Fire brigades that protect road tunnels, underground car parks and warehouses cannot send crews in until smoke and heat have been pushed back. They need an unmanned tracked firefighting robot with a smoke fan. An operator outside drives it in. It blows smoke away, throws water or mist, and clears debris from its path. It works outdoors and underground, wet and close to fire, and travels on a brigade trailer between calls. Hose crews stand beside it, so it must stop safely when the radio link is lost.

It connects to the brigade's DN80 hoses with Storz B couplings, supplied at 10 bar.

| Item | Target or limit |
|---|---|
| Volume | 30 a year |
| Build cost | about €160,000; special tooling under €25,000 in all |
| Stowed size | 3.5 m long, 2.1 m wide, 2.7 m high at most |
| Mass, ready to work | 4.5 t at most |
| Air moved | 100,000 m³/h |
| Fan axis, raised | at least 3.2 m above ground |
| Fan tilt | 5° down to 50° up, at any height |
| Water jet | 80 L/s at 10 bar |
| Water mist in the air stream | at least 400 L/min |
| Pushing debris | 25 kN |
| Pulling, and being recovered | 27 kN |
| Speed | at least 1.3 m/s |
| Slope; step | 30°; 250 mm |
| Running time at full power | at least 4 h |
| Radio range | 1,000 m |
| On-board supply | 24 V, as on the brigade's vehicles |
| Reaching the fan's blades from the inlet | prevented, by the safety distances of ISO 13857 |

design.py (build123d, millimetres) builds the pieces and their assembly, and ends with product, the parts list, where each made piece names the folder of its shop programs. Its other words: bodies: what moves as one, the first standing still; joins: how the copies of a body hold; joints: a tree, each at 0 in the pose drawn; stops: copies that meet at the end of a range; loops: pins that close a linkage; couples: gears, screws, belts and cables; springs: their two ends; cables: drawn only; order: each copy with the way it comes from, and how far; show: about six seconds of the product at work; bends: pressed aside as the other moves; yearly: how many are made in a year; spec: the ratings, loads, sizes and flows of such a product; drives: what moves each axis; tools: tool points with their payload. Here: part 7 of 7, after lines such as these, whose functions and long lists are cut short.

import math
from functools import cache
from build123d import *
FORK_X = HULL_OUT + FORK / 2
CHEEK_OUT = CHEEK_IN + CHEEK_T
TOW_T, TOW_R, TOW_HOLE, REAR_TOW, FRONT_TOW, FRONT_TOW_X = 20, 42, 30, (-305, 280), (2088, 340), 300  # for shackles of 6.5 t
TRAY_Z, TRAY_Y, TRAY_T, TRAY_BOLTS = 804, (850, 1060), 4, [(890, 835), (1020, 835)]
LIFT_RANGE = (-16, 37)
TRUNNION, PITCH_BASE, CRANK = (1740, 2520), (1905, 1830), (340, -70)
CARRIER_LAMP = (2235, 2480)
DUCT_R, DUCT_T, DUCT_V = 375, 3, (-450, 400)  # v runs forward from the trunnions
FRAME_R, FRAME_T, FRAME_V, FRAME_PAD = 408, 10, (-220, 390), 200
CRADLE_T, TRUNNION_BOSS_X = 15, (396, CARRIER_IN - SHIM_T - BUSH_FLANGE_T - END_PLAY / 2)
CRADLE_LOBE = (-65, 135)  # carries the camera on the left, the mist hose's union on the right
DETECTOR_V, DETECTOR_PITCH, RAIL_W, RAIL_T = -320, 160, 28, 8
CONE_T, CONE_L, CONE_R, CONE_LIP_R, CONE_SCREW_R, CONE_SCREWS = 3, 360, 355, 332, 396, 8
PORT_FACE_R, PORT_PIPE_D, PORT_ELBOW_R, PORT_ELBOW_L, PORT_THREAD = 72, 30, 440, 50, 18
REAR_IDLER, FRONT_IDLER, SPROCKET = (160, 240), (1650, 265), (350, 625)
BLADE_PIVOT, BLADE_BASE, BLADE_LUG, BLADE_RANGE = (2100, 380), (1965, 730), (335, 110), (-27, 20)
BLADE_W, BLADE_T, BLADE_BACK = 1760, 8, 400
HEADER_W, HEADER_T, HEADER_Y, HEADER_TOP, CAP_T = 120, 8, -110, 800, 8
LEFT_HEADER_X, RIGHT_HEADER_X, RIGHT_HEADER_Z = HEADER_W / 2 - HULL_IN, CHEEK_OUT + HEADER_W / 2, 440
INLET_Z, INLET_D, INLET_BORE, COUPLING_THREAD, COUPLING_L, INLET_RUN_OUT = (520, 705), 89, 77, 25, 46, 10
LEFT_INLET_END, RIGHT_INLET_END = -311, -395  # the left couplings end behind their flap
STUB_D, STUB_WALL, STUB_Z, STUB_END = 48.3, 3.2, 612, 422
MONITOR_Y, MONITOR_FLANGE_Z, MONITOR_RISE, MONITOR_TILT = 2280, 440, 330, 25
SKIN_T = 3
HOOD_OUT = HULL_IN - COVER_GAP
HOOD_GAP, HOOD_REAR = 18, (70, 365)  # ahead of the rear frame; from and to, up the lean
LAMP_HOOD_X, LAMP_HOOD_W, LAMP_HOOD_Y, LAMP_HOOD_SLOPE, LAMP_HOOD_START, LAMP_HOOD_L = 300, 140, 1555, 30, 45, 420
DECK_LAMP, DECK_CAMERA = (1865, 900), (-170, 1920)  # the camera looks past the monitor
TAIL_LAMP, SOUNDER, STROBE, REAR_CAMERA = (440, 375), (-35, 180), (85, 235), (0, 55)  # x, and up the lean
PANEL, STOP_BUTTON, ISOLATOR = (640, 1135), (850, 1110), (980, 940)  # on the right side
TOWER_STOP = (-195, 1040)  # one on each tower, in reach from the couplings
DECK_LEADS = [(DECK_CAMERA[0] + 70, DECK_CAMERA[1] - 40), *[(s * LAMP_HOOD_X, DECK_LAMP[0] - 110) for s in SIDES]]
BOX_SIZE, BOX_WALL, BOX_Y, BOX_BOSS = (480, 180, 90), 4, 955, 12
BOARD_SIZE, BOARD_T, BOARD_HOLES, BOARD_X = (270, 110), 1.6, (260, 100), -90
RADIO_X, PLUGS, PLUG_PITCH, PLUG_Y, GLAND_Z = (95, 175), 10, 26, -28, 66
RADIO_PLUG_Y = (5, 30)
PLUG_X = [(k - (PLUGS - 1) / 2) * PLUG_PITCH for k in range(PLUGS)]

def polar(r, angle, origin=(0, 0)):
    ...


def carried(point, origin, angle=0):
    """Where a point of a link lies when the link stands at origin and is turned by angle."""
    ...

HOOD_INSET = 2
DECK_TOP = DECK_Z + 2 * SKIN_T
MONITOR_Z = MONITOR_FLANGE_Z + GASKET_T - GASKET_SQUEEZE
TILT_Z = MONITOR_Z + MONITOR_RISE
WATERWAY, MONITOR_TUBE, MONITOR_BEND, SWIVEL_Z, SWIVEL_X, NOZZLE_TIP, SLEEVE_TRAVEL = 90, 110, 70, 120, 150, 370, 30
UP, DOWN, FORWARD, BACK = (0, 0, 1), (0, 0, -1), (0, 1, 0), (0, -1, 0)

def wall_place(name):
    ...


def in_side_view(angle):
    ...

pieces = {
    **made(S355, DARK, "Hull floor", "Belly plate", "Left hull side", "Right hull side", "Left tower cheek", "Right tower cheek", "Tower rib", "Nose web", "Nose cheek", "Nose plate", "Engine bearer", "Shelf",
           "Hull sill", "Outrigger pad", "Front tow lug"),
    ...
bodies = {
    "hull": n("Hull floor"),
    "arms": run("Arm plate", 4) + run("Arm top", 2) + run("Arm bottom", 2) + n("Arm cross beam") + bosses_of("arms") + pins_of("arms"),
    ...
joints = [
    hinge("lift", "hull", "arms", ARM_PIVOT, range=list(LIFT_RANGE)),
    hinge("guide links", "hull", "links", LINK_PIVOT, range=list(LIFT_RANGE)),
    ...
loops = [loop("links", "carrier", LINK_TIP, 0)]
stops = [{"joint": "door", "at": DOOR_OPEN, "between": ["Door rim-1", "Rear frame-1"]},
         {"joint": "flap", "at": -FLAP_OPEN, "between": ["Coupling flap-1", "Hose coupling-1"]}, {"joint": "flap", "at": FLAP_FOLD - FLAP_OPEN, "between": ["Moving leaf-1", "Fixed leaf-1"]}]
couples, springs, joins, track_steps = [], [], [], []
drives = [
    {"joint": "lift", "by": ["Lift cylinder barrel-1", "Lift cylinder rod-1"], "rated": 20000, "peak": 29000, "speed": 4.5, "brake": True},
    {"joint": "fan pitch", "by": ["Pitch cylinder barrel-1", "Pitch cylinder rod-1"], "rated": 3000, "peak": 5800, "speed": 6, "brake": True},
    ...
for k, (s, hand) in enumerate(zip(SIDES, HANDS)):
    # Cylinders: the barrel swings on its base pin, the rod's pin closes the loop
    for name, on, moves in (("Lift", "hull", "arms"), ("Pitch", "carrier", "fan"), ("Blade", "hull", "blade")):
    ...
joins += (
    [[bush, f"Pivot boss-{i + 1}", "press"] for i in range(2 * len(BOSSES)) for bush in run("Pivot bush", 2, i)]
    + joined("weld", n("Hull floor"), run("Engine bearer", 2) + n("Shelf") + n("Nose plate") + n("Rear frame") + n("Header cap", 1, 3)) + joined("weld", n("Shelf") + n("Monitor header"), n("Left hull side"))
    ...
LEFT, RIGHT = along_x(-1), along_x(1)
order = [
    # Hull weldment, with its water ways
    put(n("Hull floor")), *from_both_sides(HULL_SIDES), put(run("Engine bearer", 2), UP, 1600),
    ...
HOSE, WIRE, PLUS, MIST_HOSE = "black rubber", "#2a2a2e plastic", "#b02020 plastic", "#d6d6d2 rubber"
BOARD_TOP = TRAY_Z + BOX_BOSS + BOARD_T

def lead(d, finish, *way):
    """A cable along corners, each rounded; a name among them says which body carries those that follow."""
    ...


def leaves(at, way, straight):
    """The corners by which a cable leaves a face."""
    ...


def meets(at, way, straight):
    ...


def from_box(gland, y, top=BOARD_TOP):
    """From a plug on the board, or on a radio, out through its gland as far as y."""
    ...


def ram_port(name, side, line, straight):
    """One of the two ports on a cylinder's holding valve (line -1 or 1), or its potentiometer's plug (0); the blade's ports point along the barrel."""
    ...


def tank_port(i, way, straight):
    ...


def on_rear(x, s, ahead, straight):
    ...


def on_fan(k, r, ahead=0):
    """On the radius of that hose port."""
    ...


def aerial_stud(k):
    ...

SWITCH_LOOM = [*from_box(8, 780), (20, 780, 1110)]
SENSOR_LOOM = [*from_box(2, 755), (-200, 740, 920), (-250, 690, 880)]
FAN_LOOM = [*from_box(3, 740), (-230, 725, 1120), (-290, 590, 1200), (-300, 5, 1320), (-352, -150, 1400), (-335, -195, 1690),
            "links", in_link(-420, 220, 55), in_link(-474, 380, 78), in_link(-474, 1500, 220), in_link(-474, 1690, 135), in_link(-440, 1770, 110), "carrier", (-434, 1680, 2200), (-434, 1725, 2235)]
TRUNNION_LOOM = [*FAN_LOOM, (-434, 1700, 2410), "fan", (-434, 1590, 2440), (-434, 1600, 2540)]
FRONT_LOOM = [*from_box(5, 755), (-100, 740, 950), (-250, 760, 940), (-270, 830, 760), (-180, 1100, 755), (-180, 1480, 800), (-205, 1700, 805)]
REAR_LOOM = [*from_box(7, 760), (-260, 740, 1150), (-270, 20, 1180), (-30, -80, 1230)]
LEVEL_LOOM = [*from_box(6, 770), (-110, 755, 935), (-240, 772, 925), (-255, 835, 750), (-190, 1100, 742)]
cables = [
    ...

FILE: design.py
    # Pump coils
    lead(10, WIRE, *from_box(4, 770), (-230, 770, 860), (-225, 800, 755), (-195, 895, 740), *meets((-135, 910, 700), LEFT, 45)),
    # Engine: start, fuel solenoid and senders; governor actuator; speed sender
    lead(10, WIRE, *from_box(6, 700)),
    lead(6, WIRE, *from_box(6, 780), (-50, 720, 965), (-185, 700, 950), *meets((-185, 615, 910), UP, 35)),
    lead(5, WIRE, *from_box(6, 800), *meets((0, 750, 845), UP, 25)),
    # Level senders of fuel and oil
    lead(5, WIRE, *LEVEL_LOOM, (-190, 1480, 800), (-190, 1705, 803), *tank_port(0, FORWARD, 65)[::-1]),
    lead(5, WIRE, *LEVEL_LOOM, (-170, 1270, 765), (150, 1270, 800), *tank_port(1, FORWARD, 60)[::-1]),
    # Stop buttons, in series
    lead(8, WIRE, *SWITCH_LOOM, *meets((HOOD_OUT - 45, *STOP_BUTTON), LEFT, 50)),
    lead(8, WIRE, *SWITCH_LOOM, (410, 760, 1060), (424, 700, 850), (424, -100, 850), (400, -172, 945), (490, -172, 945), *meets((CHEEK_OUT + SKIN_T - 45, *TOWER_STOP), LEFT, 45)),
    lead(8, WIRE, *SWITCH_LOOM, (-275, 750, 1140), (-280, 20, 1165), (-300, -150, 1150), (-400, -172, 945), (-490, -172, 945), *meets((45 - CHEEK_OUT - SKIN_T, *TOWER_STOP), RIGHT, 45)),
    # Panel
    lead(6, WIRE, *SWITCH_LOOM, (250, 720, 1130), *meets((HOOD_OUT, *PANEL), LEFT, 60)),
    # Travel encoders
    lead(5, WIRE, *SENSOR_LOOM, (-380, 450, 700), *meets((-410, SPROCKET[0], SPROCKET[1] + 40), RIGHT, 30)),
    lead(5, WIRE, *SENSOR_LOOM, (-210, 705, 960), (205, 710, 925), (395, 450, 715), *meets((410, SPROCKET[0], SPROCKET[1] + 40), LEFT, 30)),
    # Potentiometers of lift and blade
    lead(5, WIRE, *SENSOR_LOOM, (-380, 620, 835), (-380, 0, 835), (-400, -145, 945), (-500, -145, 945), "left lift barrel", *ram_port("Lift", -1, 0, 60)),
    lead(5, WIRE, *SENSOR_LOOM, (-330, 720, 830), (-420, 830, 785), (-425, 1945, 795), (-400, 1947, 614), (-470, 1947, 614), (-480, 1970, 520), "left blade barrel", *ram_port("Blade", -1, 0, 70)),
    # Gas detector
    lead(5, WIRE, *TRUNNION_LOOM, (-434, 1500, 2520), (-400, 1480, 2410), *meets((-400, TRUNNION[0] + DETECTOR_V, TRUNNION[1] - 65), DOWN, 45)),
    # Fan camera
    lead(5, WIRE, *TRUNNION_LOOM, *meets((-FRAME_R - CRADLE_T - 48, TRUNNION[0] + CRADLE_LOBE[0] - 60, TRUNNION[1] + CRADLE_LOBE[1]), BACK, 50)),
    # Fan encoder, beside the case drain
    lead(5, WIRE, *FAN_LOOM, (-434, 1820, 2200), (-434, 1915, 1905), (-330, 1970, 1884), (-135, 2340, 1860), "fan", (15, 2340, 2030), on_fan(2, 486, 335), on_fan(2, 438, 250), on_fan(2, 460, -14), on_fan(2, PORT_FACE_R, -14)),
    # Pitch potentiometer
    lead(5, WIRE, *FAN_LOOM, (-434, 1820, 2200), (-434, 2080, 2000), (-480, 2090, 1920), "left pitch barrel", *ram_port("Pitch", -1, 0, 50)),
    # Carrier lamps
    lead(5, WIRE, *FAN_LOOM, (-434, 1820, 2200), (-434, 2040, 2110), (-555, 2050, 2110), (-555, 2200, 2330), *meets((-FORK_X, CARRIER_LAMP[0], CARRIER_LAMP[1] - 45), DOWN, 40)),
    lead(5, WIRE, *FAN_LOOM, (-434, 1820, 2200), (-430, 1975, 2002), (430, 1975, 2002), (434, 2040, 2110), (555, 2050, 2110), (555, 2200, 2330), *meets((FORK_X, CARRIER_LAMP[0], CARRIER_LAMP[1] - 45), DOWN, 40)),
    # Deck lamps and camera
    lead(5, WIRE, *FRONT_LOOM, (-LAMP_HOOD_X, DECK_LAMP[0] - 110, 795), (-LAMP_HOOD_X, DECK_LAMP[0] - 110, 870), *meets((-LAMP_HOOD_X - 12, DECK_LAMP[0] - 36, DECK_LAMP[1]), BACK, 30)),
    lead(5, WIRE, *FRONT_LOOM, (LAMP_HOOD_X, DECK_LAMP[0] - 110, 795), (LAMP_HOOD_X, DECK_LAMP[0] - 110, 870), *meets((LAMP_HOOD_X + 12, DECK_LAMP[0] - 36, DECK_LAMP[1]), BACK, 30)),
    lead(5, WIRE, *FRONT_LOOM, (*DECK_LEADS[0], 795), *meets((DECK_CAMERA[0] + 33, DECK_LEADS[0][1], DECK_TOP + 48), RIGHT, 37)),
    # Monitor: supply and RS-485
    lead(8, WIRE, *FRONT_LOOM, (-165, 1925, 815), (-160, 1945, 500), (-150, 2040, 500), *meets((-84, MONITOR_Y - 150, MONITOR_Z + 98), BACK, 50)),
    # The monitor's tilt motor
    lead(6, WIRE, *leaves((-84, MONITOR_Y - 100, MONITOR_Z + 123), UP, 60), (-130, 2090, 760), "turret", (0, 2050, 900), *meets((112, MONITOR_Y - 150, TILT_Z + 82), BACK, 60)),
    # The monitor's nozzle
    lead(6, WIRE, "turret", *leaves((112, MONITOR_Y - 100, TILT_Z + 107), UP, 80), "barrel", (20, 2240, 990), *meets((0, *carried((150, 84), (MONITOR_Y, TILT_Z), MONITOR_TILT)), in_side_view(MONITOR_TILT + 180), 70)),
    # Sounder and strobe
    lead(5, WIRE, *REAR_LOOM, *on_rear(*SOUNDER, HOOD_GAP + HOOD_INSET + 16, 40)),
    lead(5, WIRE, *REAR_LOOM, *on_rear(*STROBE, HOOD_GAP + HOOD_INSET + 16, 40)),
    # Rear camera
    lead(5, WIRE, *REAR_LOOM, *on_rear(*REAR_CAMERA, 0, 60)),
    # Rear lamps
    lead(5, WIRE, *REAR_LOOM, (-330, -150, 1170), (-410, -178, 940), (-500, -178, 940), (-500, -180, 1100), *on_rear(-(TAIL_LAMP[0] + 40), TAIL_LAMP[1], 0, 50)),
    lead(5, WIRE, *REAR_LOOM, (330, -150, 1170), (410, -178, 940), (500, -178, 940), (500, -180, 1100), *on_rear(TAIL_LAMP[0] + 40, TAIL_LAMP[1], 0, 50)),
    # Mist valve
    lead(5, WIRE, *REAR_LOOM, (300, -100, 1160), (305, -60, 650), *meets((312, HEADER_Y + 25, STUB_Z - 15), FORWARD, 30)),
    # Spray valve
    lead(5, WIRE, *from_box(4, 770), (-230, 770, 860), (-300, 640, 700), (-310, 470, 510), *meets((wall_place("Spray valve") * Pos(44, 65, 60)).position, FORWARD, 60)),
    # Aerials
    lead(5, WIRE, *from_box(10, 815, TRAY_Z + BOX_BOSS + 30), (60, 820, 1000), *aerial_stud(-1)),
    lead(5, WIRE, *from_box(11, 815, TRAY_Z + BOX_BOSS + 30), (100, 820, 1000), *aerial_stud(0)),
    lead(5, WIRE, *from_box(12, 815, TRAY_Z + BOX_BOSS + 26), (190, 820, 1000), *aerial_stud(1)),
    # Radio receiver, with its two stop channels, and video transmitter
    lead(6, WIRE, *leaves((RADIO_X[0], BOX_Y + RADIO_PLUG_Y[0], TRAY_Z + BOX_BOSS + 30), UP, 25), *meets((BOARD_X + PLUG_X[-1], BOX_Y + RADIO_PLUG_Y[0], BOARD_TOP), UP, 53.4)),
    lead(4, WIRE, *leaves((RADIO_X[1], BOX_Y + RADIO_PLUG_Y[1], TRAY_Z + BOX_BOSS + 26), UP, 29), *meets((BOARD_X + PLUG_X[-1], BOX_Y + RADIO_PLUG_Y[1], BOARD_TOP), UP, 53.4)),
]

product = {
    "name": "Tracked firefighting robot with smoke fan",
    "yearly": 30,
    "pieces": pieces,
    "bodies": bodies,
    "joins": joins,
    "joints": joints,
    "loops": loops,
    "stops": stops,
    "couples": couples,
    "springs": springs,
    "drives": drives,
    "bends": [["Door buffer-1", "Door rim-2"], ["Door buffer-2", "Door rim-1"]],
    "cables": cables,
    "order": order,
    "tools": [{"on": "Outlet cone-1", "at": [0, TRUNNION[0] + DUCT_V[1] + CONE_L, TRUNNION[1] - CONE_R + 15], "payload_kg": 0}],
    "show": [{"move": {"lift": LIFT_RANGE[0], "blade": -24}, "seconds": 1.5},
             {"move": {"left sprocket": -360, "right sprocket": -360, "monitor pan": 40}, "seconds": 1.5},
             {"move": {"lift": LIFT_RANGE[1], "fan pitch": 35, "fan rotor": 720, "monitor tilt": 30, "monitor pan": -40, "blade": 0}, "seconds": 2.5},
             {"move": {"lift": 0, "fan pitch": 0, "fan rotor": 2160, "monitor tilt": 0, "monitor pan": 0, "nozzle": -SLEEVE_TRAVEL}, "seconds": 2}],
    "spec": {"grams": 4000000, "volts": 24, "use": "vehicle, outdoor, wet",
             "loads": [{"on": "Blade-1", "newtons": 25000, "way": [0, -1, 0], "at": [0, BLADE_PIVOT[0] + BLADE_BACK, BLADE_PIVOT[1]]},
                       # Dozing: the same push on the edge, as it meets the lowered blade
                       {"on": "Wear edge-1", "newtons": 25000, "way": list(in_side_view(180 - BLADE_RANGE[0]))},
                       {"on": "Motor plate-1", "newtons": 2000, "way": [0, -1, 0]},
                       {"on": "Rear tow lug-1", "newtons": 27000, "way": [0, -1, 0], "at": [0, *REAR_TOW]},
                       {"on": "Monitor flange-1", "newtons": 3600, "way": list(in_side_view(MONITOR_TILT + 180))},
                       {"in": "Water main-1", "bar": 10}, {"in": "Monitor header-1", "bar": 10}, {"in": "Mist ring-1", "bar": 10}],
             # The narrowest place is the ring-shaped gap round the nozzle's baffle; "bore" is its width
             "flows": [{"of": "water", "bar": 10, "in": [LEFT_HEADER_X, LEFT_INLET_END - 10, INLET_Z[0]], "out": [0, *polar(NOZZLE_TIP - 10, MONITOR_TILT, (MONITOR_Y, TILT_Z))], "bore": 16}]},
}
